Subject: New lobby robot

Hello,

We make cleaning machines and sell them through dealers. Hotels and office blocks ask them for a self-driving robot that makes its rounds of the lobby and scrubs the hard floor as it goes. Guests will see it, so it should look like a friendly character, with no cables showing. We expect to sell 150 a year.

It must turn on the spot between furniture, so keep it within 620 mm in length and width, and 850 mm in height. Empty, it may weigh 70 kg at most, because two people push it up a van ramp.

It carries 9 litres of clean water, scrubs a path of at least 270 mm and leaves the floor dry, in bends too. On a charge it runs for 2.5 hours at an average of 310 W; staff may refill it in between. Travelling, it should reach 0.9 m/s, climb 1:12 ramps and cross 5 mm sills.

Our existing dock supplies a 25.6 V battery. Its two sprung fingers meet the robot's rear centreline 205 and 245 mm above the floor, and reach 20 mm past the dock's face.

It must stop for people, glass doors and stairs, and have an emergency stop to ISO 13850. With a flat battery, staff must still be able to push it away. Its underside meets dirty water and detergent daily. Night staff fill, empty and rinse it, and change whatever wears on the floor, without tools.

Works cost should stay under €6,500, and first-year tooling under €30,000. We have sheet-metal, machining, welding and assembly shops and a print room. Regular suppliers cast, forge, extrude and stamp metal, mould and form plastics and rubber, wind springs, work wood, plate, paint and build circuit boards.

Regards,
Product management

The designer's answer:

**1. What the lobby sets**

I budget 60 kg dry. With 9 kg of water that is 69 kg, or 677 N. If two tyres carried it all, each would take 340 N, which is my structural load. A 1:12 ramp needs 677 / 12 = 56 N of pull. I also allow 200 N of hand pull at the rear handle.

**2. A scrub path between the wheels**

The foot is round, so it can turn close to a chair leg. The axle lies 25 mm ahead of the middle, so a turn on the spot sweeps a 600 mm circle. Two 150 mm disc brushes on 154 mm centres scrub 304 mm. A single 304 mm disc would need twice the length, and take the places of the front casters and the squeegee's pivot. Two discs can also counter-rotate, so their steering pulls cancel.

The brush deck is 159.5 mm to each side. Outside it come a 20 mm arm and a 40 mm tyre, whose outer face is at 228 mm. The tyre's front corner then lies √(228² + 100²) = 249 mm from the middle. This gives a shell of 260 mm radius and a bumper of 275 mm.

A straight squeegee trailing behind would add about 49 mm of depth and 41 mm of swing: 640 mm, over the limit. Mine curves inside the round foot.

**3. Weight that moves while it works**

The water passes from the clean tank to the dirty one. They stand one behind the other, 149 mm apart, on either side of the axle, so the centre of mass moves only 9 × 149 / 69 = 19 mm. Side by side they would load the tyres unequally. Both 4.9 kg batteries sit low and rearward, which keeps the centre of mass an estimated 19 to 37 mm behind the axle.

The frame therefore stands on both tyres and two unsprung rear casters, which also swivel. The front casters are sprung and only touch the floor. They give 6 mm at a sill, and catch the nose under braking.

**4. Driving without a gearbox in the way**

An inline gearmotor 140 mm long would reach into the brush deck, so I use hub servo motors. Each gives 6 N·m rated: 2 × 6 / 0.075 = 160 N, against 56 N. On a damp ramp (friction 0.3) the tyres still carry an estimated 430 N and grip with 129 N. At 800°/s the speed is 1.05 m/s.

Each motor sits on a milled swing arm. The frame rests on the arm through a rubber pad, so tyre load grows with the water. A spring only pushes the wheel down into dips, by about 8 mm. At the pad the arm sees 340 N × 85 mm, plus 15 N·m of peak motor torque, in a section 20 × 22 mm: 27 MPa in bending.

**5. Brushes and blades that follow the floor**

- **Lifts.** Parallel links 75 mm long raise deck and squeegee by 30 mm and keep them level. The deck weighs about 70 N. At the top its links slope by 11.5° and its actuator leans by 28.5°, so it needs 70 × cos 11.5° / cos 40° = 90 N of its 300 N. Its screw locks itself. The top pin floats 12 mm in slots, so the brushes press with the deck's own weight.
- **Brush drive.** 35 N × 0.5 × 0.075 m = 1.3 N·m at most, against 2.5 N·m rated.
- **Brush change.** Magnets hold the brushes. The deck rises a further 8 mm, and four fixed pins push them off.
- **Squeegee.** It is 390 mm wide, 43 mm wider than the brushes on each side. It swings 15° each way in bends, rolls 2° each way, and comes off with two knobs. Two small wheels carry the suction load.

The metal parts that we make for these units are stainless steel or anodised aluminium, because of the detergent.

**6. Water up, air out**

The clean tank holds about 9.2 litres: 330 cm² × 282 mm, less its grooves. The blower gives 10 kPa; lifting a full column to the pipe's mouth, 626 mm up, takes 6.1 kPa. Water falls into a debris basket. Air leaves through foam and past a float ball, a backstop to the level switch. Both tank openings stand in a sealed well, so spills drain to the floor and not onto the electrics.

**7. A face aimed at the tooling budget**

Injection tools for skins this large would exceed €30,000. The hood, shells and bumper are vacuum-formed ABS, 3 mm thick, with draft. The tanks are rotationally moulded HDPE. Ear pods, doors, air duct and float cage are printed nylon and need no tool. A light strip follows the white rim.

**8. Seeing and stopping**

- A laser scanner, depth camera and range sensor watch the way; sonars see glass.
- Drop sensors lead the front casters by 50 mm. At 0.2 m/s it stops in about 11 mm on a damp floor (estimate).
- The bumper gives 15 mm in front and trips after 2 mm. The robot runs fast only where it sees a clear metre.
- The latching stop button drops the drives' contactor, and the brakes close. A lever behind the left rear door lifts both brakes without power.
- Two 12.8 V, 40 Ah packs in series hold 1,024 Wh. With 15% kept back: 870 / 310 = 2.8 h.

**9. Leads and hoses that move**

Cables pass the shelf in six grommets, with slack loops to both lifts. Hood and shells have one plug each. The suction hose is 380 mm long at rest, against 355 mm needed with the squeegee lowered and swung. The drain hose comes out behind the right rear door.

**Making, at 150 a year**

- Chassis, shelf, rails: steel, laser cut, bent where needed, tapped, powder coated.
- Links, forks, clamp bands: stainless sheet or flat bar; paired pivot holes are reamed in line after bending.
- Posts, pins, risers, hubs: turned from bar or slug.
- Swing arms: milled, keyway broached.
- Blades, skirt, pads: cut from rubber sheet or strip.
- Bought: motors, actuators, casters, brushes, batteries, blower, pump, valves, sensors, computer, servo driver.

**Assembly and service**

1. Fit posts, casters, wheel modules, sensors and rails to the chassis.
2. Build deck and squeegee on the bench; pin them to their links.
3. Add battery trays, then the shelf with pump and blower; pin the actuators.
4. Fit power units, tanks, hoses and bumper.
5. Add top plate with well, panel and control board.
6. Lower the hood; fit handle and front shell.
7. Slide in the batteries; add service panel, rear shell, doors, pods and brushes.

Filling, emptying, rinsing and changing brushes or the squeegee bar need no tools. Turning a worn blade takes a key, so a second squeegee bar, built on the bench like the first with spigot, blades and bands, is packed with each robot. The model holds only the fitted bar, so the works make these parts twice per robot. For a battery, the rear shell comes off, and for the left one the service panel too.

**Check against the brief**

- Footprint 620 mm: met, 550 mm, and 600 mm swept in a turn on the spot. Height 850 mm: met, 742 mm over the hinges with the lid shut.
- 70 kg empty: met on the 60 kg budget; to be weighed.
- 9 litres: 9.2 litres as drawn, but a wall about 0.7 mm over its 4 mm uses up the surplus, so the first moulding must be measured. The dirty tank stops work at about 7 litres, so some clean water may be left over; to use it all in one go, that tank must grow.
- 270 mm path: 304 mm overall. A 4 mm strip between the brush circles depends on splayed bristles: to be tested; if it stays dirty, the brushes need a wider flare.
- Dry floor, bends included: to be tested.
- 0.9 m/s: met, 1.05 m/s.
- 2.5 h at 310 W: met with new packs, 2.8 h calculated. Once they lose 11% of their capacity it falls short, so their cycle life must be worked out. At 0.2 l/min a tankful lasts about 41 minutes, as the level switch stops the pump with a litre left, and the dirty tank may end the work after about 35.
- 1:12 ramp: met on the slope, on calculated pull and estimated grip. Its foot, where the front casters lift the frame partly off the tyres, is to be tested.
- 5 mm sills: the front casters have 6 mm of travel; the unsprung rear ones are to be tested.
- Dock: met. The contacts are at both heights, 14 to 15 mm inside the bumper's outline, within the fingers' 20 mm.
- People, glass, stairs and ISO 13850: to be tested. The standard also wants a yellow background behind the red button, which isn't in the model yet.
- Pushing with a flat battery: provided by the lever; effort to be tested.
- Detergent: most materials chosen for it; to be tested. The brush motors' plain steel shafts and blackened cases, the hub motors' plain steel axles and keys, and the blackened wheel springs need stainless steel or plating.
- Daily care without tools: met for filling, emptying, rinsing, brushes and the squeegee's blades. Each blade hangs on six screws that take a key, so with one bar alone the blades would miss this. Each robot therefore comes with a second bar, blades fitted, which night staff swap by the two knobs while the dealer renews the worn blades. It adds to the works cost. Tyres, casters and the squeegee's support wheels wear too, and take tools: they need quick fixings, unless the buyer leaves them to the dealer.
- Friendly look: ear pods and light strip serve it; no cable shows outside.
- Cost and tooling: not costed; both must be before release. Formed skins, rotationally moulded tanks and printed parts serve them.

Open weaknesses: 123 mm beside a wall stays unscrubbed, and the 50 mm casters suit smooth floors and low sills only. The buyer must say whether staff mop that edge or a side brush is needed, and whether any floor calls for larger casters.

design.py (build123d, millimetres) builds the pieces and their assembly, and ends with product, the parts list, where each made piece names the folder of its shop programs. Its other words: bodies: what moves as one, the first standing still; joins: how the copies of a body hold; joints: a tree, each at 0 in the pose drawn; stops: copies that meet at the end of a range; loops: pins that close a linkage; rolls: how it runs on the floor; springs: their two ends; cables: drawn only; order: each copy with the way it comes from, and how far; show: about six seconds of the product at work; along: threaded on before the wire is fixed; carries: the load of its use; yearly: how many are made in a year; spec: the ratings, loads, sizes and flows of such a product; drives: what moves each axis; tools: tool points with their payload. Part 1 of 5:

FILE: design.py
"""Indoor service robot that scrubs floors: two sprung hub motors, four casters, twin disc brushes and a swinging squeegee under a round skin.
It faces -y, and its left is +x. Azimuths count from the front toward the left."""
import functools
import math

from build123d import *


# Skin: vacuum-formed ABS
WALL, PANEL_GAP = 3, 1
BUMPER_R, BUMPER_Z, BUMPER_TOP, BUMPER_DRAFT, BUMPER_BEVEL, BUMPER_ROUND, BUMPER_BORE = 275, 44, 113, 1.5, 10, 6, 256
BUMPER_ARCH = (140, 192, 11)  # raised front edge: half width at its top and at its foot, rise
SERVICE_ARCH = (80, 180, 36)  # the same at the rear, where a hand reaches the squeegee's knobs and hose
MOUNT_R, MOUNT_AZ, MOUNT_D, MOUNT_H, MOUNT_TAP, EAR_R = 244, (44, -44, 150, -150), 15, 30, 6, 9  # rubber mounts of the bumper
SHELL_R, SHELL_Z, SHELL_LEAN, SEAM_Y = 260, 116, 1.2, -30
RIM_ARC, RIM_BLEND, RIM_ROUND, RIM_GAP = ((-300, 266), (-62, 412), (66, 520)), 110, 20, 2.4  # y, z of the rim; level behind the pods
RIM_SEAL = (3, 6.5)  # thickness and height of the foam tape that shuts the gap between hood and rim
SLOT_HALF, SLOT_Z, SLOT_TOP, SLOT_SWEEP, SLOT_CORNER, CHEEK_X, CHEEK_T = 231, 138, 174, 30, 5, 196, 2.5
PANE_T, PANE_LAP, PANE_HALF, PANE_END_Y = 2, 9, 49.5, (-163, -109)  # black acrylic that passes infrared, behind the slot: thickness, overlap, half angle, span of its flat ends
SONAR_D, SONAR_PITCH, EYE_D, EYE_HOLE, EYE_AZ, EYE_Z = 13, 20, 28, 22.5, 35, 266
SONARS = ((0, 213, 0), (32, 226, 90), (-32, 226, 90), (70, 213, 0), (-70, 213, 0), (150, 316, 0), (-150, 316, 0))  # azimuth, height, turn of the pair
RAIL_AZ, SHELL_SCREW_Z = (81.5, -81.5, 125, -125), (202, 346)
CONTACT_D, CONTACT_HOLE, CONTACT_Z, CONTACT_L, DOCK_EYE_Z, INLET_Z = 30, 16.5, (205, 245), 9, 440, 350  # the dock's contacts and camera, and the socket for a portable charger
DOOR_AZ, DOOR_W, DOOR_Z, DOOR_R, DOOR_LAP, DOOR_T, DOOR_CATCH = (151, -151), 140, (140, 272), 12, (17, 6), 4.5, 79  # isolator and fuses lie behind the left door, the drain hose behind the right one
SKIN_PLUG, HOOD_PLUG_AT, FRONT_PLUG_AT, REAR_PLUG_AT = (32, 26, 12), (8, 300), (-64, 256), (165, 299)  # each part of the skin has its own harness and one plug
# Hood: height at y = 0, slope, half width, front, rear, y of the widest place, fullness in front and behind
HOOD_ROWS = ((285, 0, 234, -249, 238, -25, 2.15, 2.1), (713, 6, 177, -189, 158, -25, 2.75, 2.5), (740, 0, 141, -126, 130, -15, 2.7, 2.5))
HOOD_ROUND, RING_POINTS, REAR, LEFT, FRONT, RIGHT = 10, 36, 0, 9, 18, 27
HOOD_TOP, HOOD_SCREW_Z = HOOD_ROWS[2][0], 364
PORT_D, PORT_Z = 54, 609
INSERT_ARC, INSERT_W, INSERT_T = ((-90, -154), (0, -166), (90, -154)), 13, 5
LOOKOUT, LOOKOUT_NOSE, LOOKOUT_Y, LOOKOUT_Z, LOOKOUT_SEAT = (24, 14, 11), (14, 5, 4.5), -159, 708.5, (30, 700)  # a range sensor looks level out of the insert, for table tops and counters
VENT_Y, VENT_Z, VENT_PITCH, VENT_L, VENT_W, VENT_SLOPE = 43, 686, 18, 46, 7, 21
VENT_STEP, TRAP_Y, TRAP_TOP, TRAP_LINE, TRAP_DEPTH, TRAP_T = 2, (16, 74), 704, 7, 21, 2.5
HATCH_W, HATCH_Y, HATCH_R, LEDGE_W, FINGER_D, LID_OPEN = 232, (-100, 119), (35, 85), 5, 28, 100
HINGE_X, HINGE_Y, HINGE_DROP, HINGE_W, HINGE_D, HINGE_REACH, HINGE_HOLES, HINGE_LEAF, HINGE_GAP = 45, -96, 1.5, 30, 7, 19, (9, 12), 3, 2.5
BUTTON_HOLE, STOP_Z, STOP_DEPTH, MAIN_Z, RELEASE_Z, RESET_Z, MAIN_HOLE = 22.5, 695, 32, 660, 585, 552, 19.5  # 22 mm and 19 mm panel switches
HANDLE_X, HANDLE_Y, HANDLE_Z, HANDLE_D, HANDLE_REACH, HANDLE_FOOT, CLINCH_HOLE = 60, 156, 615, 16, 64, 20, 8.7  # its legs pass through the hood and stand on the frame
POD_X, POD_Y, POD_Z, POD_LEAN, POD_R, POD_FLARE, POD_ROUND, POD_DISH, POD_T = 218, -20, 480, 3, 82, 14, 7, 62, 2.5
POD_SCREW_Z, SPEAKER_AT, SPEAKER_D, SPEAKER_H = (482, 536), (-5, 29), 32, 5
STRIP_H, STRIP_T, STRIP_ENDS, STRIP_BED, LEAD_D, LEAD_LEAN = 12, 6, 8, 0.2, 4, 12
STRIP_NOTCH = ((-0.5, -0.5), (2, -0.5), (2, 0.73), (1.1, 0.73), (0.55, 1.06), (-0.5, 1.06))  # in parts of the strip's thickness and height; it runs out through each pod's face
WELL_D, WELL_FLANGE, WELL_L, WELL_GAP = 8, 1.5, 11, 1.4  # M4 rubber well nuts, and the gap that their flange fills

# Frame
CHASSIS_R, CHASSIS_Z, CHASSIS_T, CHASSIS_SETBACK = 262, 91, 4, 7  # its front edge is set back, so that the bumper has 15 mm to give
CHASSIS_TOP = CHASSIS_Z + CHASSIS_T
# Each rubber mount stands on a cranked bracket under the chassis, and leans in a notch of its rim. Lengths count inward from the mount's axis
MOUNT_Z, MOUNT_NOTCH, NOTCH_SETBACK = BUMPER_TOP - WALL - MOUNT_H, 30, 2
CRANK_T, CRANK_W, CRANK_ENDS, CRANK_KNEE, CRANK_SLOPE, CRANK_SCREWS = 3, 20, (-9, 51), 12, 45, (35, 45)
SHELF_Z, SHELF_T, SHELF_W, SHELF_Y, SHELF_R, TAB_W = 330, 4, 410, (-225, 210), 175, 30
SHELF_TOP = SHELF_Z + SHELF_T
POST_D, POST_TAP, POSTS = 16, 15, ((93, -148), (-93, -148), (180, 95), (-180, 95))
RAIL_T, RAIL_W, RAIL_R, RAIL_TOE, RAIL_KNEE, RAIL_TOP, RAIL_SCREW = 4, 30, 238, 261, 178, 358, (254, 8)
CLEAR = {3: 3.4, 4: 4.5, 5: 5.5, 6: 6.6, 10: 11}  # clearance holes of metric screws
EDGE_BREAK = 0.3  # on the long plates and bands that a hand meets when it changes brushes and blades
DOWEL_D, DOWEL_L, DOWEL_HOLE = 5, 8, 5.1  # grooved pins in the chassis locate clevises and towers

# Running gear
WHEEL_D, WHEEL_W, WHEEL_X, AXLE_Y, RIM_D, AXLE_D, KEY_W, KEY_L, KEYWAY = 150, 40, 208, -25, 120, 15, 5, 14, 9.8
# The frame rests on both arms through rubber pads, so the tyres carry four fifths of the weight, whatever the tanks hold, and the rear casters the rest.
# The springs only press a wheel down into a dip
ARM_X, ARM_W, PIVOT_Y, PIVOT_Z, ARM_EYE, ARM_BOSS, ARM_TAIL, TAIL_T, ARM_SLOT, LEAD_RISE, LEAD_HOLE = 174, 20, 155, 75, 10, 19, 16, 12, (16, 12), 33, 14
RIDE_Y, RIDE_L, RIDE_T = 60, 30, CHASSIS_Z - PIVOT_Z - ARM_EYE
CLEVIS_T, CLEVIS_IN, CLEVIS_L, CLEVIS_EAR, CLEVIS_SCREW, CLEVIS_DOWEL = 3, 22.5, 56, 10, 10, 22
CLEVIS_DROP = CHASSIS_Z - PIVOT_Z
GUIDE_Y, GUIDE_D, BUFFER_D, BUFFER_H, SLEEVE_D, DROOP, BUMP = -70, 10, 22, 5, 14, 11, 3
SPRING_WIRE, SPRING_D, SPRING_COILS, SPRING_FREE, SPRING_FIT = 2.2, 20, 14, 92, 65  # 130 N on a wheel that leaves its pad
SPRING_Z = CHASSIS_TOP + BUFFER_H + DROOP + TAIL_T
CASTERS = ((72, -184, -32), (-72, -184, -32), (105, 122, 0), (-105, 122, 0))  # x, y, swivel
CASTER_D, CASTER_W, CASTER_TRAIL, CASTER_H, STEM_L, RISER_D = 50, 22, 15, 70, 35, 34
# The front casters are sprung, and their nuts set them to just touch the floor: they ride over a sill, and take no weight off the tyres
SPRUNG_D, SPRUNG_L, SPRUNG_STEM, SPRUNG_GIVE, SPRUNG_NUT = 20, 50, 12, 6, (30, 10)

# Both lifts: parallel links and an actuator
LIFT, LINK_L, LINK_GAP, LINK_T, LINK_EAR, LINK_WEB = 30, 75, 40, 2, 10, 40
PIN_D, PIN_PLAY, PIN_HEAD, BUSH_D, BUSH_FLANGE, END_PLAY = 8, 0.05, (12, 2.5), 10, (15, 1), 0.25
CLIP_GROOVE, CLIP_T, PIN_TIP = 6, 0.7, 2.5  # DIN 6799
FORK_IN, FORK_T, FORK_W, FORK_EAR, FORK_SCREW, FORK_HOLE = 22, 3, 35, 12, (15, 12), 24.5  # each fork is bent from one flat bar, and both its legs are reamed in line
HANGER_T, HANGER_W, HANGER_FOOT, HANGER_SCREW = 3, 36, 24, (16, 10)
LINK_W = 2 * (FORK_IN - BUSH_FLANGE[1] - END_PLAY)
LINK_RUN, LINK_ANGLE = math.sqrt(LINK_L**2 - (LIFT / 2) ** 2), math.degrees(math.asin(LIFT / 2 / LINK_L))
TOWER_PIN_Z, CARRIER_Z = 122, 80
CARRIER_PIN_Z = TOWER_PIN_Z + LIFT / 2
# Each actuator hangs in two upright slots. Once brushes or blades are on the floor, its top pin rises in them, and they follow the floor under their own weight.
ACTUATOR_L, STROKE, WORK_STROKE, EJECT_STROKE, ACTUATOR_MOTOR, HANGER_DROP, FLOAT, SLOT_W = 140, 35, 33, 6, 31, 30, 12, 8.3
ACTUATOR_Z = SHELF_Z - HANGER_DROP
ACTUATOR_DROP = ACTUATOR_Z - CARRIER_PIN_Z - LINK_GAP
ACTUATOR_RUN = math.sqrt(ACTUATOR_L**2 - ACTUATOR_DROP**2)
ACTUATOR_LEAN = math.degrees(math.atan2(ACTUATOR_RUN, ACTUATOR_DROP))
TOUCH_STROKE = math.hypot(ACTUATOR_RUN, ACTUATOR_DROP + LIFT) - ACTUATOR_L
WORK_FLOAT = math.sqrt((ACTUATOR_L + WORK_STROKE) ** 2 - ACTUATOR_RUN**2) - ACTUATOR_DROP - LIFT

# Brush deck
DECK_Y, DECK_R, DECK_T, BRUSH_X, BRUSH_D, BRUSH_BACK, BRUSH_TOP, BRUSH_PLATE, BRUSH_RING = -56, 79, 8, 77, 150, 128, 60, 10, 1.5
DECK_Z = CARRIER_Z - DECK_T
MOTOR_D, MOTOR_L, MOTOR_PILOT, MOTOR_BOLTS, SHAFT_D, SHAFT_L, SHAFT_COLLAR, SHAFT_FLAT = 52, 140, 28, 42, 12, 27, 15, 5
HUB_D, HUB_T, HUB_PILOT, HUB_LAND, HUB_CONE, HUB_BOSS, PEG_R, PEG_D, PEG_L, PEG_HOLE, MAGNET_D, MAGNET_T = 76, 8, 46, 1.5, 15, (24, 7), 30, 6, 12, 8, 10, 3
# To change the brushes, the deck rises 8 mm further: four pins push them off, and they slide out between a front caster and a tyre. The lowered deck picks them up again.
# Its cones centre a brush from 15 mm off, which is all the room that the skirt leaves: a brush whose back is felt to lie inside the skirt is caught.
EJECTOR_AT, EJECTOR_L, EJECTOR_HOLE = (13, -52), 30, 14  # from a brush's axis, and opposite
BRUSH_WAY = (-85, -38)  # x where a brush turns outward, and its azimuth from there; once the robot has backed up, the front casters point forward and either gap has 10 mm to spare
SKIRT_T, SKIRT_Z, BAND_T, BAND_H = 2, 37, 1.5, 12
NOZZLE_AT, NOZZLE_THREAD, VALVE_Y, VALVE_SCREW = (58, -100), 8, -100, 10

# Squeegee
SWING_Y, SWING, SWING_PLATE, SWING_SEAT, SWING_BUSH, SWING_PIN, SWING_TOP = 60, 15, (96, -20, 46), 24, 14, 12, 103
BAR_HALF, BAR_FRONT, BAR_REAR, BAR_Z, BAR_T, BLADE_T = 195, (211, 143), (251, 155), 46, 12, 3  # edges: y in the middle and at the ends
BAR_TOP = BAR_Z + BAR_T
BLADE_SCREWS = {"front": (-31, -17, -6, 6, 17, 31), "rear": (-46, -27, -9, 9, 27, 46)}  # degrees round each blade
DRAW_T, DRAW_W, STOP_Y, STOP_D, STOP_L, KNOB_AT = 4, 36, 35, 8, 20, (45, 226)
ROLL, ROLL_Y, ROLL_BLOCK, ROLL_SCREW = 2, 190, (30, ARM_W, 16), 10  # the bar rocks on a pin along the draw arm, so that either end follows the floor by 7 mm
DRAW_Z = BAR_TOP + CLEVIS_T
DRAW_TOP = DRAW_Z + DRAW_T
ROLL_Z = DRAW_TOP + ROLL_BLOCK[2] / 2
STOP_X = ((DRAW_W + STOP_D) / 2 + STOP_Y * math.sin(math.radians(SWING))) / math.cos(math.radians(SWING))
SUCTION_Y, SUCTION_D, SUCTION_BORE, SPIGOT_SEAT, SPIGOT_TOP, CUFF_BORE, CUFF_L = 231, 32, 26, 30, 86, 30.4, 17  # for hose of 32 bore
SUPPORT_AT, SUPPORT_D, SUPPORT_W, SUPPORT_H, SUPPORT_SCREW = (24, 179), 20, 10, 27, 14  # two wheels carry the suction, and let the blades bend by 4 mm
CENTRING_Y, CENTRING_Z, CENTRING_D, CENTRING_WIRE, CENTRING_COILS, CENTRING_FREE, ANCHOR_D = (94, 164), 85, 9, 1.2, 30, 48, 5

# Tanks and blower
TANK_L, TANK_W, TANK_H, TANK_R, TANK_EDGE, TANK_T, TANK_WAIST = 260, 146, 290, 50, 8, 4, (95, 195)
CLEAN_Y, DIRTY_Y, NECK_Y, NECK_H = -80, 69, (-57, 60), 23
NECK_D, MOUTH_W, MOUTH_RUN = 70, 100, 76  # the filler, and the dirty tank's mouth, which takes an arm
PAD, PAD_R, PAD_T, PAD_X = (18, 70), 4, 4, 111
GASKET_T, GASKET_GAP = 10, 7  # soft foam takes up the 1 mm by which a tank's height strays
TANK_Z = SHELF_TOP + PAD_T
TOP_Z, TOP_T, TOP_W, TOP_Y, TOP_R = TANK_Z + TANK_H + GASKET_GAP, 5, 300, (-156, 136), 60
TIE_D, TIES = 12, ((139, -104), (-139, -104), (139, 95), (-139, 95))
# Both necks stand in a sealed well under the lid. What is spilt there runs down a hose to the floor.
WELL_H, NECK_PLAY, NECK_SEAL, NECK_SEAL_T, NECK_GRIP = 90, 3, (198, 228, 9), 2, 0.8  # the seal's width, length and y
OVERFLOW_AT, OVERFLOW_THREAD, OVERFLOW_WAY, OVERFLOW_HOLE, OUTLET_AT, OUTLET_D = (110.5, -5.5), 12, (138.5, -50), 18, (165, -118), 16
CAP_D, CAP_BORE, CAP_SKIRT, CAP_T, CAP_KNOB = 78, 72, 8, 4, (24, 20)
TANK_LID_T, TANK_LID_LAP, LID_POST_X, LID_POST_L, LID_GASKET_T, SHROUD_R, SHROUD_H = 5, 2, 98, 20, 6, 35, 40
LATCH_L, LATCH_W, LATCH_T, LATCH_TAB = 33, 14, 3, 25  # two captive latches turn onto the lid by their finger tabs
PIPE_AT, AIR_AT, PIPE_L, PIPE_WALL, SEAL_D, ELBOW_DROP, ELBOW_L = (48, NECK_Y[1]), (-57, NECK_Y[1]), 290, 2, 42, 14, 35
# Both pipes are cemented into tank connectors, and these and the drain are clamped through the tank's floor by back nuts, on gaskets
CONNECTOR_D, CONNECTOR_FLANGE, CONNECTOR_TOP, CONNECTOR_SEAT, CONNECTOR_TAIL, CONNECTOR_NUT = 40, (54, 7), 20, 2, 26, (52, 10)
WASHER_T, WASHER_GAP, CLAMP_W, CLAMP_T = 2, 1.7, 9, 0.7
PIPE_Z, TAIL_Z = TANK_Z - CONNECTOR_SEAT, TANK_Z - CONNECTOR_TAIL
PIPE_TOP = PIPE_Z + PIPE_L
BASKET_D, BASKET_H, BAIL_H = 66, 48, 26
CAGE_X, CAGE_D, CAGE_RUN, CAGE_L, CAGE_HEAD, BALL_D, BALL_SEAT, DEMISTER_T = 43, 38, 38, 43, 24, 30, 24, 4
BLOWER_AT, BLOWER_D, BLOWER_H, BLOWER_BOLTS, BLOWER_GASKET, BLOWER_GAP = (-147, -80), 82, 80, 48, (70, 54), 3.3
DUCT_Z, DUCT_H, DUCT_W, DUCT_T, DISCHARGE, EXHAUST_AT = 296, 30, 54, 3, (56, 50), (-165, -118)
FITTING_D, FITTING_HOLE, SEAL_BRIM, LEVEL_Z = 20, 25, 2, (35, 235)
FEED_Y, FEED_Z, TUBE_D, TUBE_HOLE, STRAINER_H = -70, 262, 8, 12, 42
DRAIN_AT, DRAIN_TURN, DRAIN_DROP, DRAIN_L, DRAIN_HOSE, CLIP_Z, CLIP_REACH = (-30, 115), 23, 36, 38, 22, 239, 22
DRAIN_D, DRAIN_FLANGE, DRAIN_NUT, DRAIN_TAIL, DRAIN_CUFF = 24, 36, (32, 8), 20, (24, 18, 18)

# Electrics
BATTERY, BATTERY_AT, TRAY_T, TRAY_LIP, TRAY_PLAY, MAT_T = (110, 160, 150), (105, 64), 2, 24, 0.5, 10
BATTERY_PLUG, PLUG_AT, BATTERY_LIFT = (22, 22, 14), (30, 45), 10  # lifted so far, it passes between the bumper and the hood
MAT, MAT_R, TRAY_SCREW = (106, 156), 4, 32
BATTERY_Z = CHASSIS_TOP + TRAY_T + MAT_T
HOLD_X, HOLD_W, HOLD_T, HOLD_LIP, HOLD_SCREW = 102, 24, 3, 24, 15
SERVICE_AZ, SERVICE_R, SERVICE_W, SERVICE_T, SERVICE_TOP, SERVICE_FOOT, SERVICE_SCREW = 148, 207, 72, 3, 260, 22, (29, 14)
ISOLATOR_Z, ISOLATOR_SCREW, FUSE_Z = 224, 28, 160
RELEASE_SCREW, RELEASE_PIVOT, RELEASE_H, RELEASE_L, RELEASE_TURN = 24, -18, 14, 55, 80  # behind the left door, a lever lifts both brakes without power
PANEL_Y, PANEL_W, PANEL_T, PANEL_LIP, PANEL_SCREW = -160, 172, 2, 24, (74, 15)
BOARD, BOARD_R, BOARD_Z, BOARD_HOLES, STANDOFF_L, BOARD_RESTS = (160, 110, 1.6), 3, 425, (75, 50), 10, ((-6, 33), (22, -16))
SOCKETS = {  # on the control board
    "supply": (-57, -45), "blower": (-37, -46), "right brush": (-20, -46), "left brush": (-3, -46),
    "pump": (12, -47), "water valve": (24, -47), "contactor": (36, -47), "light strip": (48, -47), "floor light": (60, -47),
    "hood": (73, -26), "deck lift": (73, -6), "squeegee lift": (73, 20), "rear drop": (12, 33), "rear sonars": (42, 33), "charge counter": (-48, 31), "debug": (32, 22),
    "computer": (-62, 48), "right rear bumper": (-49, 48), "right front bumper": (-39, 48), "right drop": (-28, 48), "sonars": (-15, 48), "driver": (0, 48),
    "clean level": (14, 48), "dirty level": (25, 48), "left drop": (37, 48), "left front bumper": (49, 48), "left rear bumper": (60, 48),
}
COMPUTER, COMPUTER_Z, COMPUTER_HOLES, CAMERA_HOLES = (110, 70, 30), 540, (40, 25), 12
CAMERA_TILT, CAMERA_SEAT, BRACKET_W, BRACKET_T, BRACKET_Z, BRACKET_LEG, BRACKET_SCREW = 30, 23, 36, 2, (579, 604), 38, (10, 588)  # it sees the floor from 0.3 m ahead of the bumper
SCANNER_Y, SCANNER_SCREW, SWITCH_R, SWITCH_AZ, SWITCH_SCREW, FLOOR_LIGHT_Y = -200, 22, 244, (36, -36, 143, -143), 10, -243
PLUNGER_R = 270.5  # set 0.5 mm off the bumper's wall
# The bumper sinks as its rubber mounts lean, so the drop sensors are set low enough for its flange to pass over them
DROP_R, DROP_AZ, REAR_DROP_AT, DROP_L = 240, (24, 58), (79, 174), (24, 10)  # ahead of the casters and of the tyres, and behind; length under and over the chassis's top
PUMP_AT, PUMP_SCREW, PUMP_PORTS = (0, -197), 30, (-40, -20)
DRIVER_AT, DRIVER_SCREW = (170, -10), 68
CONTACTOR_AT, BUS_AT, CONVERTER_AT, UNIT_SCREW, BUS_SCREW = (-170, -4), (0, 170), (-168, 56), 23, 45
DIODE_AT = (0, 194)
GROMMETS, GROMMET_HOLE = ((118, -165), (-118, -165), (105, 160), (-105, 160), (163, -112), (140, 128)), 32


# ---------------------------------------------------------------- shared features
FOOT = (Align.CENTER, Align.CENTER, Align.MIN)
SIDES = (1, -1)


def sin(a):
    return math.sin(math.radians(a))


def cos(a):
    return math.cos(math.radians(a))


def tan(a):
    return math.tan(math.radians(a))


def polar(az, r, z=0):
    return Vector(r * sin(az), -r * cos(az), z)


def rod(d, z0, z1, at=(0, 0), mode=Mode.ADD):
    """A round boss along z."""
    with Locations((*at, z0)):
        Cylinder(d / 2, z1 - z0, align=FOOT, mode=mode)


def bore(d, z0, z1, *places):
    """Holes along z."""
    with Locations(*[(*at, z0) for at in places or [(0, 0)]]):
        Cylinder(d / 2, z1 - z0, align=FOOT, mode=Mode.SUBTRACT)


def peg(d, start, way, length, mode=Mode.ADD):
    """A boss or hole in any direction."""
    with Locations(Plane(start, z_dir=way).location):
        Cylinder(d / 2, length, align=FOOT, mode=mode)


def block(w, d, z0, z1, at=(0, 0), r=0, mode=Mode.ADD):
    """A box with upright corners of radius r."""
    with BuildSketch(Plane.XY.offset(z0)) as plan:
        with Locations(at):
            RectangleRounded(w, d, r) if r else Rectangle(w, d)
    extrude(plan.sketch, amount=z1 - z0, mode=mode)


def spin(*points, mode=Mode.ADD):
    """A turned form from its half section (radius, z)."""
    with BuildSketch(Plane.XZ) as section:
        Polygon(*points, align=None)
    revolve(section.sketch, axis=Axis.Z, mode=mode)


def folded(plane, points, t, r):
    """The section of a bent sheet: points run along its middle, and each corner gets the inside radius r."""
    with BuildSketch(plane) as section:
        with BuildLine():
            FilletPolyline(*points, radius=r + t / 2)
        trace(line_width=t)
    return section.sketch


def lug(plane, half, low, high, ear):
    """The outline of a lug: full width up to low, then narrowing to a round ear about the height high."""
    reach = math.hypot(half, high - low)
    turn = math.degrees(math.atan2(low - high, half) + math.acos(ear / reach))
    x, z = ear * cos(turn), high + ear * sin(turn)
    with BuildSketch(plane) as outline:
        with BuildLine():
            Polyline((-x, z), (-half, low), (-half, 0), (half, 0), (half, low), (x, z))
            ThreePointArc((x, z), (0, high + ear), (-x, z))
        make_face()
    return outline.sketch


def deburred(blank, holes=False):
    """A cut piece with its outline broken above and below, and the rims of its holes where these lie open."""
    with BuildPart() as piece:
        add(blank)
        faces = piece.faces().filter_by(Plane.XY).sort_by(Axis.Z)
        chamfer([e for face in (faces[0], faces[-1]) for e in (face if holes else face.outer_wire()).edges()], EDGE_BREAK)
    return piece.part


def both(points):
    return [(s * x, y) for x, y in points for s in SIDES]


def four(x, y, at=(0, 0)):
    return [(at[0] + s * x, at[1] + t * y) for s in SIDES for t in SIDES]


def circle_of(r, count, start=0, at=(0, 0)):
    return [(at[0] + r * cos(start + k * 360 / count), at[1] + r * sin(start + k * 360 / count)) for k in range(count)]


def beside(az, r, across):
    """Two places at the radius r, on either side of an azimuth."""
    return [(r * sin(az) + s * across * cos(az), -r * cos(az) + s * across * sin(az)) for s in SIDES]


# ---------------------------------------------------------------- outer forms
def ring(z, slope, half, front, rear, widest, full_front, full_rear):
    points = []
    for k in range(RING_POINTS):
        s, c = sin(360 * k / RING_POINTS), cos(360 * k / RING_POINTS)
        n, reach = (full_rear, rear - widest) if c > 0 else (full_front, widest - front)
        r = (abs(s) ** n + abs(c) ** n) ** (-1 / n)
        y = widest + reach * r * c
        points.append(Vector(half * r * s, y, z + y * tan(slope)))
    return points


@functools.cache
def hood_rings(depth=0):
    """Rings round the hood at a depth under its face: the foot, then four through the rounded crease and four through the rounded top edge."""
    rings, up = [ring(*row) for row in HOOD_ROWS], Vector(0, 0, 1)
    columns = []
    for i in range(RING_POINTS):
        column = []
        for k, points in enumerate(rings):
            p, along = points[i], points[i - 1] - points[(i + 1) % RING_POINTS]
            above = along.cross(rings[k + 1][i] - p).normalized() if k < 2 else up
            if k == 0:
                column.append(p - (above - up * above.Z) * (depth / (1 - above.Z**2)))
                continue
            below = along.cross(p - rings[k - 1][i]).normalized()
            centre = p - (below + above) * (HOOD_ROUND / (1 + below.dot(above)))
            column += [centre + (below * (3 - n) + above * n).normalized() * (HOOD_ROUND - depth) for n in range(4)]
        columns.append(column)
    return list(zip(*columns))


def on_hood(line, z, depth=0):
    """The plane that touches the hood's wall at the height z on one of its lines; its z points out and its y up the wall."""
    foot, crease = hood_rings(depth)[:2]
    low, high = foot[line], crease[line]
    across = foot[line - 1] - foot[line + 1] if line % LEFT else Vector(-cos(360 * line / RING_POINTS), sin(360 * line / RING_POINTS), 0)
    return Plane(low + (high - low) * ((z - low.Z) / (high.Z - low.Z)), x_dir=across, z_dir=across.cross(high - low))


def closed(points):
    return Wire([Edge.make_spline(points, periodic=True, parameters=list(range(len(points) + 1)))])


@functools.cache
def hood_faces(depth=0):
    """Wall, crease, bevel, top edge and top, and the wire of the open foot."""
    wires = [closed(list(points)) for points in hood_rings(depth)]
    bands = [Shell.make_loft(wires[a : b + 1], ruled=b - a == 1).face() for a, b in ((0, 1), (1, 4), (4, 5), (5, 8))]
    return bands + [Face(wires[-1])], wires[0]


def hood_body(depth=0):
    faces, foot = hood_faces(depth)
    return Solid(Shell(faces + [Face(foot)])).fix()


@functools.cache
def rim_profile(depth=0):
    """All that lies under the white rim, seen from the side."""
    arc = Edge.make_three_point_arc(*RIM_ARC)
    y, z, r, top = arc.arc_center.X, arc.arc_center.Y, arc.radius + depth, RIM_ARC[2][1] - depth
    points = [(v, z - math.sqrt(r**2 - (v - y) ** 2)) for v in (RIM_ARC[0][0], RIM_ARC[1][0])] + [(y + math.sqrt(r**2 - (z - top) ** 2), top)]
    with BuildSketch(Plane.YZ) as side:
        with BuildLine():
            ThreePointArc(*points)
            Polyline(points[2], (-points[0][0], top), (-points[0][0], 0), (points[0][0], 0), points[0])
        make_face()
        fillet(side.vertices().group_by(Axis.Y)[-1].sort_by(Axis.X)[0], RIM_BLEND - depth)
    return side.sketch


@functools.cache
def rim_edges():
    return [(e.bounding_box(), e) for e in rim_profile().edges() if e.bounding_box().min.Z > 1]


def rim_z(y):
    """The rim's height at y."""
    for box, edge in rim_edges():
        if box.min.Y <= y <= box.max.Y:
            if edge.geom_type == GeomType.LINE:
                return box.max.Z
            centre = edge.arc_center
            return centre.Z + math.copysign(math.sqrt(edge.radius**2 - (y - centre.Y) ** 2), box.max.Z - centre.Z)


@functools.cache
def rim_line(off, rise=0):
    """Where the hood, grown by off, meets the rim, raised by rise."""
    points = []
    for low, high in zip(*hood_rings(-off)[:2]):
        p = low
        for _ in range(8):
            p = low + (high - low) * ((rim_z(p.Y) + rise - low.Z) / (high.Z - low.Z))
        points.append(p)
    return points


def shell_r(z, depth=0):
    return SHELL_R - depth - (z - SHELL_Z) * tan(SHELL_LEAN)


def on_shell(az, z, depth=0):
    """The plane that touches the white shell; its z points out and its y up the wall."""
    out = polar(az, cos(SHELL_LEAN), sin(SHELL_LEAN))
    return Plane(polar(az, shell_r(z), z) - out * depth, x_dir=(cos(az), sin(az), 0), z_dir=out)


@functools.cache
def white_body(depth=0, foot=SHELL_Z):
    top = HOOD_TOP
    with BuildPart() as body:
        with Locations((0, 0, foot)):
            Cone(shell_r(foot, depth), shell_r(top, depth), top - foot, rotation=(0, 0, 90), align=FOOT)
        extrude(rim_profile(depth), amount=2 * SHELL_R, both=True, mode=Mode.INTERSECT)
        rim = [e for e in body.edges() if e.bounding_box().min.Z > SLOT_TOP and math.hypot((e @ 0.5).X, (e @ 0.5).Y) > SHELL_R - RIM_ROUND]
        fillet(rim, RIM_ROUND - depth)
    return body.part


def hood_opening():
    return Face(closed([(p.X, p.Y, 0) for p in rim_line(RIM_GAP)]))


@functools.cache
def white_tub():
    """Both white shells, before they are parted at the seams."""
    with BuildPart() as tub:
        add(white_body())
        add(white_body(WALL, SHELL_Z - 1), mode=Mode.SUBTRACT)
        extrude(hood_opening(), amount=HOOD_TOP, dir=(0, 0, 1), mode=Mode.SUBTRACT)
    return tub.part


def bumper_body(depth=0, foot=BUMPER_Z):
    r, top, bevel = BUMPER_R - depth, BUMPER_TOP - depth, BUMPER_BEVEL - depth * (2 - math.sqrt(2))
    wall = lambda z: r - (z - BUMPER_Z) * tan(BUMPER_DRAFT)
    with BuildPart() as body:
        with BuildSketch(Plane.XZ) as section:
            Polygon((0, foot), (wall(foot), foot), (wall(top - bevel), top - bevel), (wall(top - bevel) - bevel, top), (0, top), align=None)
            fillet([v for v in section.vertices() if v.X > 1 and v.Y > foot + 1], BUMPER_ROUND - depth)
        revolve(axis=Axis.Z)
    return body.part


# ---------------------------------------------------------------- skin pieces
def bumper_opening():
    with BuildSketch() as plan:
        Circle(BUMPER_BORE)
        for az in MOUNT_AZ:
            with Locations(polar(az, MOUNT_R + 1.5 * EAR_R)):
                SlotCenterToCenter(3 * EAR_R, 2 * EAR_R, rotation=az + 90, mode=Mode.SUBTRACT)
        fillet([v for v in plan.vertices() if abs(math.hypot(v.X, v.Y) - BUMPER_BORE) < 0.01 and abs(v.Y) > 1], BUMPER_ROUND)
    return plan.sketch


def make_bumper():
    with BuildPart() as bumper:
        add(bumper_body())
        add(bumper_body(WALL, BUMPER_Z - 1), mode=Mode.SUBTRACT)
        extrude(bumper_opening(), amount=BUMPER_TOP + 1, mode=Mode.SUBTRACT)
        for s, (flat, foot, rise) in zip(SIDES, (BUMPER_ARCH, SERVICE_ARCH)):
            with BuildSketch(Plane.XZ):
                Polygon((-foot, BUMPER_Z), (0, BUMPER_Z - rise), (foot, BUMPER_Z), (flat, BUMPER_Z + rise), (-flat, BUMPER_Z + rise), align=None)
            extrude(amount=s * (BUMPER_R + 1), mode=Mode.SUBTRACT)
        bore(CLEAR[4], 0, BUMPER_TOP + 1, *[tuple(polar(az, MOUNT_R))[:2] for az in MOUNT_AZ])
    return bumper.part


def scanner_slot():
    with BuildSketch(Plane.XZ) as slot:
        with Locations((0, (SLOT_Z + SLOT_TOP) / 2)):
            Rectangle(2 * SLOT_HALF, SLOT_TOP - SLOT_Z)
        fillet(slot.vertices().group_by(Axis.Y)[0], SLOT_SWEEP)
        fillet(slot.vertices().group_by(Axis.Y)[-1], SLOT_CORNER)
    return slot.sketch


def sonar_plane(az, z, turn):
    plane = on_shell(az, z)
    return Plane(plane.origin, x_dir=plane.y_dir if turn else plane.x_dir, z_dir=plane.z_dir)


def strip_lead():
    """Where the light strip's lead goes down through the rim, near its right end."""
    a, b = rim_line(STRIP_T - LEAD_D / 2)[FRONT + STRIP_ENDS - 1 : FRONT + STRIP_ENDS + 1]
    at = (a + 3 * b) / 4
    return Plane((at.X, at.Y, rim_z(at.Y)), z_dir=Vector(0, a.Z - b.Z, b.Y - a.Y).normalized() + Vector(tan(LEAD_LEAN), 0, 0))


def door_catches(az=180):
    """The seats of a door's two magnets, on the shell's outer face."""
    z = sum(DOOR_Z) / 2
    return [on_shell(az + s * math.degrees(math.asin(DOOR_CATCH / shell_r(z))), z) for s in SIDES]


def shell_holes(front):
    """Diameter and plane of each round hole in the front or the rear shell."""
    holes = [(CLEAR[4], on_shell(az, z)) for az in RAIL_AZ if (abs(az) < 90) == front for z in SHELL_SCREW_Z]
    pairs = [sonar_plane(*sonar) for sonar in SONARS if (abs(sonar[0]) < 90) == front]
    holes += [(SONAR_D, Plane(p.origin + p.y_dir * (s * SONAR_PITCH / 2), z_dir=p.z_dir)) for p in pairs for s in SIDES]
    if front:
        return holes + [(EYE_HOLE, on_shell(s * EYE_AZ, EYE_Z)) for s in SIDES] + [(LEAD_D, strip_lead())]
    holes += [(MAGNET_D + 0.1, plane) for az in DOOR_AZ for plane in door_catches(az)]
    return holes + [(CONTACT_HOLE, on_shell(180, z)) for z in CONTACT_Z] + [(EYE_HOLE, on_shell(180, z)) for z in (DOCK_EYE_Z, INLET_Z)]


def drills(holes):
    return [Solid.make_cylinder(d / 2, 4 * WALL, plane.offset(-3 * WALL)) for d, plane in holes]


def make_front_shell():
    with BuildPart() as shell:
        add(white_tub())
        block(3 * SHELL_R, 2 * SHELL_R, 0, HOOD_TOP, (0, SEAM_Y - PANEL_GAP / 2 + SHELL_R), mode=Mode.SUBTRACT)
        extrude(scanner_slot(), amount=SHELL_R + 1, mode=Mode.SUBTRACT)
        add(drills(shell_holes(True)), mode=Mode.SUBTRACT)
    return shell.part


def door_outline(wider=0, higher=0):
    """A door's opening, as if it stood in the middle of the rear."""
    with BuildSketch(Plane.XZ) as outline:
        with Locations((0, sum(DOOR_Z) / 2)):
            RectangleRounded(DOOR_W + 2 * wider, DOOR_Z[1] - DOOR_Z[0] + 2 * higher, DOOR_R + higher)
    return outline.sketch


def door_way(wider=0, higher=0):
    return Solid.extrude(door_outline(wider, higher).face(), (0, BUMPER_R, 0))


def make_rear_shell():
    with BuildPart() as shell:
        add(white_tub())
        block(3 * SHELL_R, 2 * SHELL_R, 0, HOOD_TOP, (0, SEAM_Y + PANEL_GAP / 2 - SHELL_R), mode=Mode.SUBTRACT)
        add([Rot(0, 0, az - 180) * door_way() for az in DOOR_AZ] + drills(shell_holes(False)), mode=Mode.SUBTRACT)
    return shell.part


def shell_layer(outer, inner):
    """What lies between two depths under the white shell's face."""
    with BuildPart() as layer:
        spin(*[(shell_r(z, depth), z) for z, depth in ((SHELL_Z, inner), (SHELL_Z, outer), (HOOD_SCREW_Z, outer), (HOOD_SCREW_Z, inner))])
    return layer.part


def make_door():
    """Lies on the shell with a lip in its opening, and holds by two magnets."""
    play, lip, face = 0.4, 2, 2.5
    with BuildPart() as door:
        add(shell_layer(-DOOR_T, -0.2) & door_way(*DOOR_LAP))
        add(shell_layer(-1, WALL) & door_way(-play, -play))
        add(shell_layer(face - DOOR_T, 2 * WALL) & door_way(-play - lip, -play - lip), mode=Mode.SUBTRACT)
        block(40, 12, DOOR_Z[1] + DOOR_LAP[1] - 1, DOOR_Z[1] + DOOR_LAP[1] + 2, (0, shell_r(DOOR_Z[1]) + 7), 4)  # finger grip
        for seat in door_catches():
            peg(MAGNET_D + 0.3, seat.offset(-1).origin, seat.z_dir, MAGNET_T + 1, Mode.SUBTRACT)
    return door.part


def make_slot_cheek(side):
    """The white return wall behind one end of the scanner slot."""
    inside, back = shell_r(SLOT_Z, WALL), 4 * CHEEK_T
    edge = [(SLOT_HALF - SLOT_SWEEP * (1 - cos(a)), SLOT_Z + SLOT_SWEEP * (1 - sin(a))) for a in (0, 30, 60, 90)]
    line = [(-math.sqrt(inside**2 - x**2), z) for x, z in edge]
    (y0, z0), (y1, z1), top = line[0], line[-1], SLOT_TOP + back
    with BuildPart() as cheek:
        for wide, depth in ((CHEEK_T, SHELL_R), (back, WALL + CHEEK_T)):
            with BuildSketch(Plane.YZ.offset(side * CHEEK_X)) as band:
                with BuildLine():
                    Spline(*line, tangents=((0, -1), (-1, 0)))
                    Spline((y0 + wide, z0), *[(y + wide * cos(a), z - wide * sin(a)) for (y, z), a in zip(line[1:3], (40, 70))], (y1, z1 - wide), tangents=((0, -1), (-1, 0)))
                    Polyline((y0, z0), (y0, top), (y0 + wide, top), (y0 + wide, z0))
                    Line((y1, z1), (y1, z1 - wide))
                make_face()
            extrude(band.sketch, amount=SHELL_R - CHEEK_X, dir=(side, 0, 0)) if depth == SHELL_R else add(
                extrude(band.sketch, amount=SHELL_R - CHEEK_X, dir=(side, 0, 0), mode=Mode.PRIVATE).cut(Solid.make_cylinder(shell_r(top, depth), top + 1)))
        spin((0, SHELL_Z), (shell_r(SHELL_Z, WALL + 0.2), SHELL_Z), (shell_r(top + 1, WALL + 0.2), top + 1), (0, top + 1), mode=Mode.INTERSECT)
    return cheek.part


PANE_Z = (SLOT_Z + SLOT_TOP) / 2
PANE_R = shell_r(PANE_Z, WALL) - 0.2


def make_scanner_window():
    with BuildPart() as window:
        with BuildSketch(Plane((0, 0, 0), x_dir=polar(-PANE_HALF, 1), z_dir=polar(-PANE_HALF - 90, 1))):
            with Locations((PANE_R - PANE_T / 2, 0)):
                Rectangle(PANE_T, SLOT_TOP - SLOT_Z + 2 * PANE_LAP)
        revolve(axis=Axis.Z, revolution_arc=2 * PANE_HALF)
    return window.part


def make_window_end():
    """Shuts the slot between the window and a cheek, and keeps fingers from the wheel."""
    with BuildPart() as end:
        block(PANE_END_Y[1] - PANE_END_Y[0], SLOT_TOP - SLOT_Z + 2 * PANE_LAP, 0, PANE_T, r=1)
    return end.part


def hatch_outline(grow=0, front=0):
    with BuildSketch() as plan:
        with Locations((0, (sum(HATCH_Y) + front) / 2)):
            Rectangle(HATCH_W + 2 * grow, HATCH_Y[1] - HATCH_Y[0] + 2 * grow - front)
        for end, r in zip((0, -1), HATCH_R):
            fillet(plan.vertices().group_by(Axis.Y)[end], r + grow)
    return plan.sketch


def insert_outline(grow=0):
    with BuildSketch() as plan:
        SlotArc(Edge.make_three_point_arc(*INSERT_ARC), INSERT_W + 2 * grow)
    return plan.sketch


def vents():
    with BuildSketch(Plane.YZ) as slots:
        with Locations(*[(VENT_Y + VENT_STEP * k, VENT_Z - k * VENT_PITCH) for k in range(3)]):
            SlotOverall(VENT_L, VENT_W, rotation=VENT_SLOPE)
    return slots.sketch


def hinge_holes(way):
    """The screws of both hinges, in the hood (way 1) or the lid (way -1)."""
    return [(s * HINGE_X + t * HINGE_HOLES[0], HINGE_Y - way * HINGE_HOLES[1]) for s in SIDES for t in SIDES]


def hood_holes():
    holes = [(CLEAR[4], on_hood(line, HOOD_SCREW_Z)) for line in (LEFT, RIGHT, REAR)]
    holes += [(WELL_D, on_hood(line, z)) for line in (LEFT, RIGHT) for z in POD_SCREW_Z]
    holes += [(LEAD_D, on_hood(line, sum(POD_SCREW_Z) / 2)) for line in (LEFT, RIGHT)]  # speaker leads
    holes += [(CLEAR[3], Plane((*at, HOOD_TOP))) for at in hinge_holes(1)]
    holes += [(MAIN_HOLE, on_hood(REAR, z)) for z in (MAIN_Z, RELEASE_Z, RESET_Z)]
    return holes + [(PORT_D, on_hood(FRONT, PORT_Z)), (BUTTON_HOLE, on_hood(REAR, STOP_Z))]


def handle_holes():
    """Diameter, outer end and depth of the holes for the handle's legs."""
    y = on_hood(REAR, HANDLE_Z).origin.Y
    return [(HANDLE_D + 3, Vector(s * HANDLE_X, y, HANDLE_Z), y - HANDLE_Y) for s in SIDES]


def hood_wall(t=WALL):
    (outer, foot), (inner, mouth) = hood_faces(), hood_faces(t)
    return Solid(Shell(outer + inner + [Face(foot, [mouth])])).fix()


def make_hood():
    with BuildPart() as hood:
        add(hood_wall())
        openings = [Solid.extrude((Plane.XY.offset(STOP_Z) * outline).face(), (0, 0, HOOD_TOP)) for outline in (hatch_outline(), insert_outline())]
        openings += [Solid.extrude(Pos(-SHELL_R, 0, 0) * slot, (2 * SHELL_R, 0, 0)) for slot in vents().faces()]
        openings += [Solid.make_cylinder(d / 2, depth, Plane(at, z_dir=(0, -1, 0))) for d, at, depth in handle_holes()]
        add(openings + drills(hood_holes()), mode=Mode.SUBTRACT, clean=False)
    return hood.part


def make_top_insert():
    """In its middle, a seat holds the nose of the range sensor."""
    (wide, _, high), play = LOOKOUT_NOSE, 0.15
    with BuildPart() as seat:
        block(LOOKOUT_SEAT[0], 2 * INSERT_W, LOOKOUT_SEAT[1], HOOD_TOP, INSERT_ARC[1])
        add(hood_body(1), mode=Mode.INTERSECT)
    with BuildPart() as insert:
        add([hood_wall(INSERT_T), seat.part], clean=False)
        extrude(Plane.XY.offset(STOP_Z) * insert_outline(-0.2), amount=HOOD_TOP, mode=Mode.INTERSECT)
        block(wide + 2 * play, 2 * INSERT_W, LOOKOUT_Z - high / 2 - play, LOOKOUT_Z + high / 2 + play, INSERT_ARC[1], mode=Mode.SUBTRACT)
    return insert.part


def trap_body(inset):
    """Its floor follows the lower edge of the lowest vent."""
    floor = lambda y: VENT_Z - 2 * VENT_PITCH + (y - VENT_Y - 2 * VENT_STEP) * tan(VENT_SLOPE) - (VENT_W / 2 + TRAP_T - inset) / cos(VENT_SLOPE)
    front, rear, knee, top = TRAP_Y[0] + inset, TRAP_Y[1] - inset, VENT_Y + 2 * VENT_STEP - (VENT_L - VENT_W) / 2, TRAP_TOP + inset
    with BuildPart() as body:
        with BuildSketch(Plane.YZ):
            Polygon((front, floor(knee)), (knee, floor(knee)), (rear, floor(rear)), (rear, top), (front, top), align=None)
        extrude(amount=SHELL_R)
        split(bisect_by=on_hood(TRAP_LINE, VENT_Z - VENT_PITCH).offset(inset - TRAP_DEPTH))
    return body.part


@functools.cache
def left_trap():
    with BuildPart() as trap:
        add(trap_body(0))
        add(trap_body(TRAP_T), mode=Mode.SUBTRACT)
        add(hood_body(WALL + 0.2), mode=Mode.INTERSECT)
    return trap.part


def make_vent_trap(side):
    """A pocket bonded behind the vents. Air leaves it at the top; water runs out again through the lowest vent."""
    with BuildPart() as trap:
        add(left_trap() if side > 0 else mirror(left_trap(), Plane.YZ, mode=Mode.PRIVATE))
    return trap.part


def make_rim_seal():
    """Stuck round the hood, level with the white rim, which squeezes it: what runs down the hood goes over the rim, and not behind it."""
    t, high = RIM_SEAL
    inner, outer = rim_line(0.05, -0.2), rim_line(t, -0.2)
    foot = [p + (low - up).normalized() * high for p, low, up in zip(inner, *hood_rings()[:2])]
    wires = [closed(line) for line in (inner, outer, [p - Vector(0, 0, high) for p in outer], foot)]  # its lower edge is drawn as squeezed
    with BuildPart() as seal:
        add(Solid(Shell([Shell.make_loft([a, b], ruled=True).face() for a, b in zip(wires, wires[1:] + wires[:1])])).fix())
    return seal.part


def make_port_window():
    with BuildPart() as window:
        rod(PORT_D - 0.3, 0, WALL)
    return window.part


def make_lid():
    with BuildPart() as lid:
        extrude(hatch_outline(-PANEL_GAP, HINGE_GAP), amount=WALL)
        with BuildSketch():  # room for the knuckles
            with Locations(*[(s * HINGE_X, HINGE_Y) for s in SIDES]):
                Rectangle(HINGE_W + 2, HINGE_D + 2)
        extrude(amount=WALL, mode=Mode.SUBTRACT)
        bore(CLEAR[3], 0, WALL, *hinge_holes(-1))
        bore(FINGER_D, 0, WALL, (0, HATCH_Y[1] - FINGER_D))
    return lid.part


def make_lid_ledge():
    with BuildPart() as ledge:
        extrude(hatch_outline(LEDGE_W), amount=WALL)
        extrude(hatch_outline(-LEDGE_W), amount=WALL, mode=Mode.SUBTRACT)
        block(2 * HATCH_W, HATCH_W, 0, WALL, (0, HATCH_Y[0] + HATCH_R[0] - HATCH_W / 2), mode=Mode.SUBTRACT)
    return ledge.part


def along_the_rim(shape, first, last):
    """A section, in parts of the light strip's thickness and height, led round the hood from one of its lines to another."""
    inner, outer, (low, high) = rim_line(0.15, STRIP_BED), rim_line(STRIP_T, STRIP_BED), hood_rings(-0.15)[:2]
    sections = []
    for k in range(first, last + 1):
        out, up = outer[k] - inner[k], (high[k] - low[k]).normalized() * STRIP_H
        sections.append(Wire.make_polygon([inner[k] + out * a + up * b for a, b in shape]))
    return Solid.make_loft(sections)

def pod_plane(side):
    return Plane((side * POD_X, POD_Y, POD_Z), x_dir=(0, side, 0), z_dir=(side * cos(POD_LEAN), 0, sin(POD_LEAN)))


def pod_drum(side, depth):
    deep, r, dish = 60, POD_R - depth, 2
    with BuildPart() as drum:
        with BuildSketch(Plane.XZ) as section:
            Polygon((0, -deep), (r + deep * tan(POD_FLARE), -deep), (r + depth * tan(POD_FLARE), -depth), (POD_DISH + 2 * dish, -depth), (POD_DISH, -depth - dish), (0, -depth - dish), align=None)
            fillet(section.vertices().sort_by(Axis.X)[-2], POD_ROUND - depth)
        revolve(axis=Axis.Z)
    return (pod_plane(side) * drum.part).cut(Solid.extrude(Pos(-SHELL_R, 0, 0) * rim_profile(-PANEL_GAP - depth).face(), (2 * SHELL_R, 0, 0)))


def pod_screw_plane(z):
    """Where a screw's head bears in the left pod."""
    return on_hood(LEFT, z).offset(WELL_GAP + 4)


@functools.cache
def left_pod():
    with BuildPart() as pod:
        add(pod_drum(1, 0))
        add(pod_drum(1, POD_T), mode=Mode.SUBTRACT)
        add(hood_body(-0.3), mode=Mode.SUBTRACT)
        add(along_the_rim(STRIP_NOTCH, LEFT + 1, LEFT + 4), mode=Mode.SUBTRACT)
        for z in POD_SCREW_Z:
            seat = on_hood(LEFT, z).offset(WELL_GAP)
            add(Solid.make_cylinder(7, 30, seat) & pod_drum(1, POD_T / 2))
            peg(CLEAR[4], seat.origin, seat.z_dir, 30, Mode.SUBTRACT)
            peg(9, pod_screw_plane(z).origin, seat.z_dir, 30, Mode.SUBTRACT)
        face = pod_plane(1).offset(-2 * POD_T)
        for at in [SPEAKER_AT] + circle_of(8, 6, 0, SPEAKER_AT):
            peg(2, face.from_local_coords(at), face.z_dir, 10, Mode.SUBTRACT)
    return pod.part


def make_pod(side):
    with BuildPart() as pod:
        add(left_pod() if side > 0 else mirror(left_pod(), Plane.YZ, mode=Mode.PRIVATE))
    return pod.part


def make_light_strip():
    """Flat neon flex, bonded on the front shell's rim. It lies against the hood, and its ends under the pods."""
    with BuildPart() as strip:
        add(along_the_rim(((0, 0), (1, 0), (1, 0.7), (0.5, 1), (0, 1)), FRONT - STRIP_ENDS, FRONT + STRIP_ENDS))
    return strip.part


# ---------------------------------------------------------------- frame
CARRIERS = (DECK_Y, SWING_Y)
TOWER_SCREWS = [at for y in CARRIERS for at in four(*FORK_SCREW, (0, y + LINK_RUN))]
TOWER_DOWELS = [(0, y + LINK_RUN + s * FORK_SCREW[1]) for y in CARRIERS for s in SIDES]
PIVOT_SCREWS, PIVOT_DOWELS = [both([(ARM_X, PIVOT_Y + s * reach) for s in SIDES]) for reach in (CLEVIS_SCREW, CLEVIS_DOWEL)]
HANGER_SCREWS = [at for y in CARRIERS for at in four(CLEVIS_IN / 2 + HANGER_SCREW[0], HANGER_SCREW[1], (0, y - ACTUATOR_RUN))]
RAIL_SCREWS = [at for az in RAIL_AZ for at in beside(az, *RAIL_SCREW)]
SWITCH_SCREWS = [at for az in SWITCH_AZ for at in beside(az, SWITCH_R, SWITCH_SCREW)]
TRAY_SCREWS = [(0, s * TRAY_SCREW) for s in SIDES]
TRAY_FIXINGS = both([(BATTERY_AT[0], BATTERY_AT[1] + y) for _, y in TRAY_SCREWS])
HOLD_Y = BATTERY_AT[1] + BATTERY[1] / 2
HOLD_SCREWS = both([(HOLD_X, HOLD_Y + HOLD_SCREW)])
MOUNTS = [tuple(polar(az, MOUNT_R))[:2] for az in MOUNT_AZ]
MOUNT_FIXINGS = [tuple(polar(az, MOUNT_R - inward))[:2] for az in MOUNT_AZ for inward in CRANK_SCREWS]
DROPS = both([tuple(polar(az, DROP_R))[:2] for az in DROP_AZ] + [REAR_DROP_AT])
LEAD_HOLES = [tuple(polar(az, SWITCH_R))[:2] for az in SWITCH_AZ] + [(0, FLOOR_LIGHT_Y)]
EJECTORS = both([(BRUSH_X + s * EJECTOR_AT[0], DECK_Y + s * EJECTOR_AT[1]) for s in SIDES])
SERVICE_SCREWS = beside(SERVICE_AZ, SERVICE_R + SERVICE_SCREW[1], SERVICE_SCREW[0])
SERVICE_HOLES = [(0, z + s * reach) for z, reach in ((ISOLATOR_Z, ISOLATOR_SCREW), (FUSE_Z, UNIT_SCREW)) for s in SIDES]
UNIT_SCREWS = [(x, y + s * reach) for (x, y), reach in ((DRIVER_AT, DRIVER_SCREW), (CONTACTOR_AT, UNIT_SCREW), (CONVERTER_AT, UNIT_SCREW)) for s in SIDES] + both([(BUS_SCREW, BUS_AT[1]), (UNIT_SCREW, DIODE_AT[1])])
PANEL_SCREWS = [both([(PANEL_SCREW[0], y)]) for y in (PANEL_Y - PANEL_SCREW[1], PANEL_Y + PANEL_T + PANEL_SCREW[1])]
BLOWER_SCREWS = circle_of(BLOWER_BOLTS, 3, 0, BLOWER_AT)
LID_POSTS = both([(LID_POST_X, NECK_Y[1])])


def make_chassis():
    t = CHASSIS_T
    with BuildPart() as plate:
        with BuildSketch() as plan:
            Circle(CHASSIS_R)
            with Locations((0, CHASSIS_SETBACK)):
                Circle(CHASSIS_R, mode=Mode.INTERSECT)
            with Locations((0, SUCTION_Y + 24)):  # the suction hose swings here
                RectangleRounded(140, 104, 20, mode=Mode.SUBTRACT)
            with Locations((0, DECK_Y)):  # brush motors
                SlotCenterToCenter(2 * BRUSH_X, MOTOR_D + 10, mode=Mode.SUBTRACT)
            with Locations((0, VALVE_Y + 14)):  # valve and nozzles
                RectangleRounded(2 * NOZZLE_AT[0] + 24, 64, 10, mode=Mode.SUBTRACT)
            with Locations((0, SWING_Y + 5)):  # squeegee carrier and its lower link
                RectangleRounded(2 * FORK_IN + 22, FORK_W + 19, 4, mode=Mode.SUBTRACT)
            with Locations(*both([(WHEEL_X, AXLE_Y)])):
                RectangleRounded(WHEEL_W + 8, WHEEL_D + 10, 8, mode=Mode.SUBTRACT)
            with Locations(*both([(ARM_X + 4, AXLE_Y + 16)])):  # swing arms
                RectangleRounded(ARM_W + 18, 90, 6, mode=Mode.SUBTRACT)
            for az in MOUNT_AZ:  # rubber mounts, which lean further to the rear than to the front
                with Locations(polar(az, MOUNT_R + MOUNT_NOTCH / 2) + Vector(0, NOTCH_SETBACK)):
                    SlotCenterToCenter(MOUNT_NOTCH, MOUNT_NOTCH, rotation=az + 90, mode=Mode.SUBTRACT)
        extrude(amount=t)
        bore(CLEAR[6], 0, t, *POSTS, *both([(ARM_X, GUIDE_Y)]), *LEAD_HOLES)
        bore(SPRUNG_D + 0.5, 0, t, *[at[:2] for at in CASTERS[:2]])
        bore(CLEAR[10], 0, t, *[at[:2] for at in CASTERS[2:]])
        bore(DOWEL_D, 0, t, *PIVOT_DOWELS, *TOWER_DOWELS)
        bore(CLEAR[5], 0, t, *PIVOT_SCREWS)
        bore(CLEAR[4], 0, t, *RAIL_SCREWS, *both([(SCANNER_SCREW, SCANNER_Y)]))
        bore(CLEAR[3], 0, t, *SWITCH_SCREWS)
        bore(4, 0, t, *TOWER_SCREWS, *TRAY_FIXINGS, *EJECTORS, *SERVICE_SCREWS, *MOUNT_FIXINGS)  # M4
        bore(6, 0, t, *HOLD_SCREWS)  # M6
        bore(12, 0, t, *DROPS)  # M12 x 1
        bore(OUTLET_D, 0, t, OUTLET_AT)
        bore(GROMMET_HOLE, 0, t, EXHAUST_AT)
    return plate.part


def make_mount_bracket():
    """A rubber mount stands on its low end, on the z axis; y points to the robot's axis."""
    t, rise = CRANK_T, CHASSIS_Z - MOUNT_Z
    line = [(CRANK_ENDS[0], t / 2), (CRANK_KNEE, t / 2), (CRANK_KNEE + rise / tan(CRANK_SLOPE), rise + t / 2), (CRANK_ENDS[1], rise + t / 2)]
    with BuildPart() as bracket:
        extrude(folded(Plane.YZ, line, t, t), amount=CRANK_W / 2, both=True)
        bore(CLEAR[4], 0, rise + t, (0, 0), *[(0, y) for y in CRANK_SCREWS])
    return bracket.part


def tab_plane(line):
    """The outer face of one of the shelf's tabs, at its screw."""
    return on_hood(line, HOOD_SCREW_Z).offset(-WALL - WELL_GAP)


def make_shelf():
    t = SHELF_T
    with BuildPart() as shelf:
        block(SHELF_W, SHELF_Y[1] - SHELF_Y[0], 0, t, (0, sum(SHELF_Y) / 2), SHELF_R)
        for line in (LEFT, RIGHT, REAR):
            face = tab_plane(line)
            screw, out = face.offset(-t / 2).origin - Vector(0, 0, SHELF_Z), Vector(face.z_dir.X, face.z_dir.Y, 0).normalized()
            lean = face.z_dir.Z / face.z_dir.dot(out)
            root = (screw.Z - t / 2) * lean
            side = Plane((screw.X, screw.Y, 0), x_dir=out, z_dir=out.cross(Vector(0, 0, 1)))
            extrude(folded(side, [(-TAB_W, t / 2), (root, t / 2), (-11 * lean, screw.Z + 11)], t, t), amount=TAB_W / 2, both=True)
            peg(WELL_D, screw - face.z_dir * t, face.z_dir, 2 * t, Mode.SUBTRACT)
        bore(CLEAR[6], 0, t, *POSTS, *TIES)
        bore(CLEAR[4], 0, t, *both([(PUMP_SCREW, PUMP_AT[1])]))
        bore(4, 0, t, *HANGER_SCREWS, *UNIT_SCREWS, *PANEL_SCREWS[0], *BLOWER_SCREWS)  # M4
        bore(CONNECTOR_FLANGE[0] + 4, 0, t, PIPE_AT, AIR_AT)
        bore(DRAIN_FLANGE + 6, 0, t, DRAIN_AT)
        bore(OVERFLOW_HOLE, 0, t, OVERFLOW_WAY)
        bore(GROMMET_HOLE, 0, t, *GROMMETS)
    return shelf.part


def pillar(d, length):
    """Bar with an M6 thread in each end."""
    with BuildPart() as bar:
        rod(d, 0, length)
        chamfer(bar.edges().filter_by(GeomType.CIRCLE), 0.5)
        bore(6, 0, POST_TAP)
        bore(6, length - POST_TAP, length)
    return bar.part


def make_post():
    return pillar(POST_D, SHELF_Z - CHASSIS_TOP)


def make_tie_post():
    return pillar(TIE_D, TOP_Z - SHELF_TOP)


def make_shell_rail():
    """Stands on the chassis and carries the white shells. x is the distance from the robot's axis."""
    t, face = RAIL_T, lambda z: on_shell(90, z, WALL + WELL_GAP + RAIL_T / 2)
    knee, top = [(face(z).origin.X, face(z).origin.Z - CHASSIS_TOP) for z in (RAIL_KNEE, RAIL_TOP)]
    with BuildPart() as rail:
        extrude(folded(Plane.XZ, [(RAIL_TOE, t / 2), (RAIL_R, t / 2), knee, top], t, t), amount=RAIL_W / 2, both=True)
        for d, z in [(WELL_D, z) for z in SHELL_SCREW_Z] + [(4, CLIP_Z), (4, CLIP_Z + RELEASE_SCREW)]:  # M4 for the drain valve's clip, or the brake release
            peg(d, face(z).offset(-t).origin - Vector(0, 0, CHASSIS_TOP), face(z).z_dir, 2 * t, Mode.SUBTRACT)
        bore(4, 0, t, *[(RAIL_SCREW[0], s * RAIL_SCREW[1]) for s in SIDES])  # M4
    return rail.part


NUT_ROOM = (24, (0, CASTERS[2][1] - BATTERY_AT[1]))  # for a rear caster's nut
MAT_HOLES = [(14, at) for at in TRAY_SCREWS] + [NUT_ROOM]
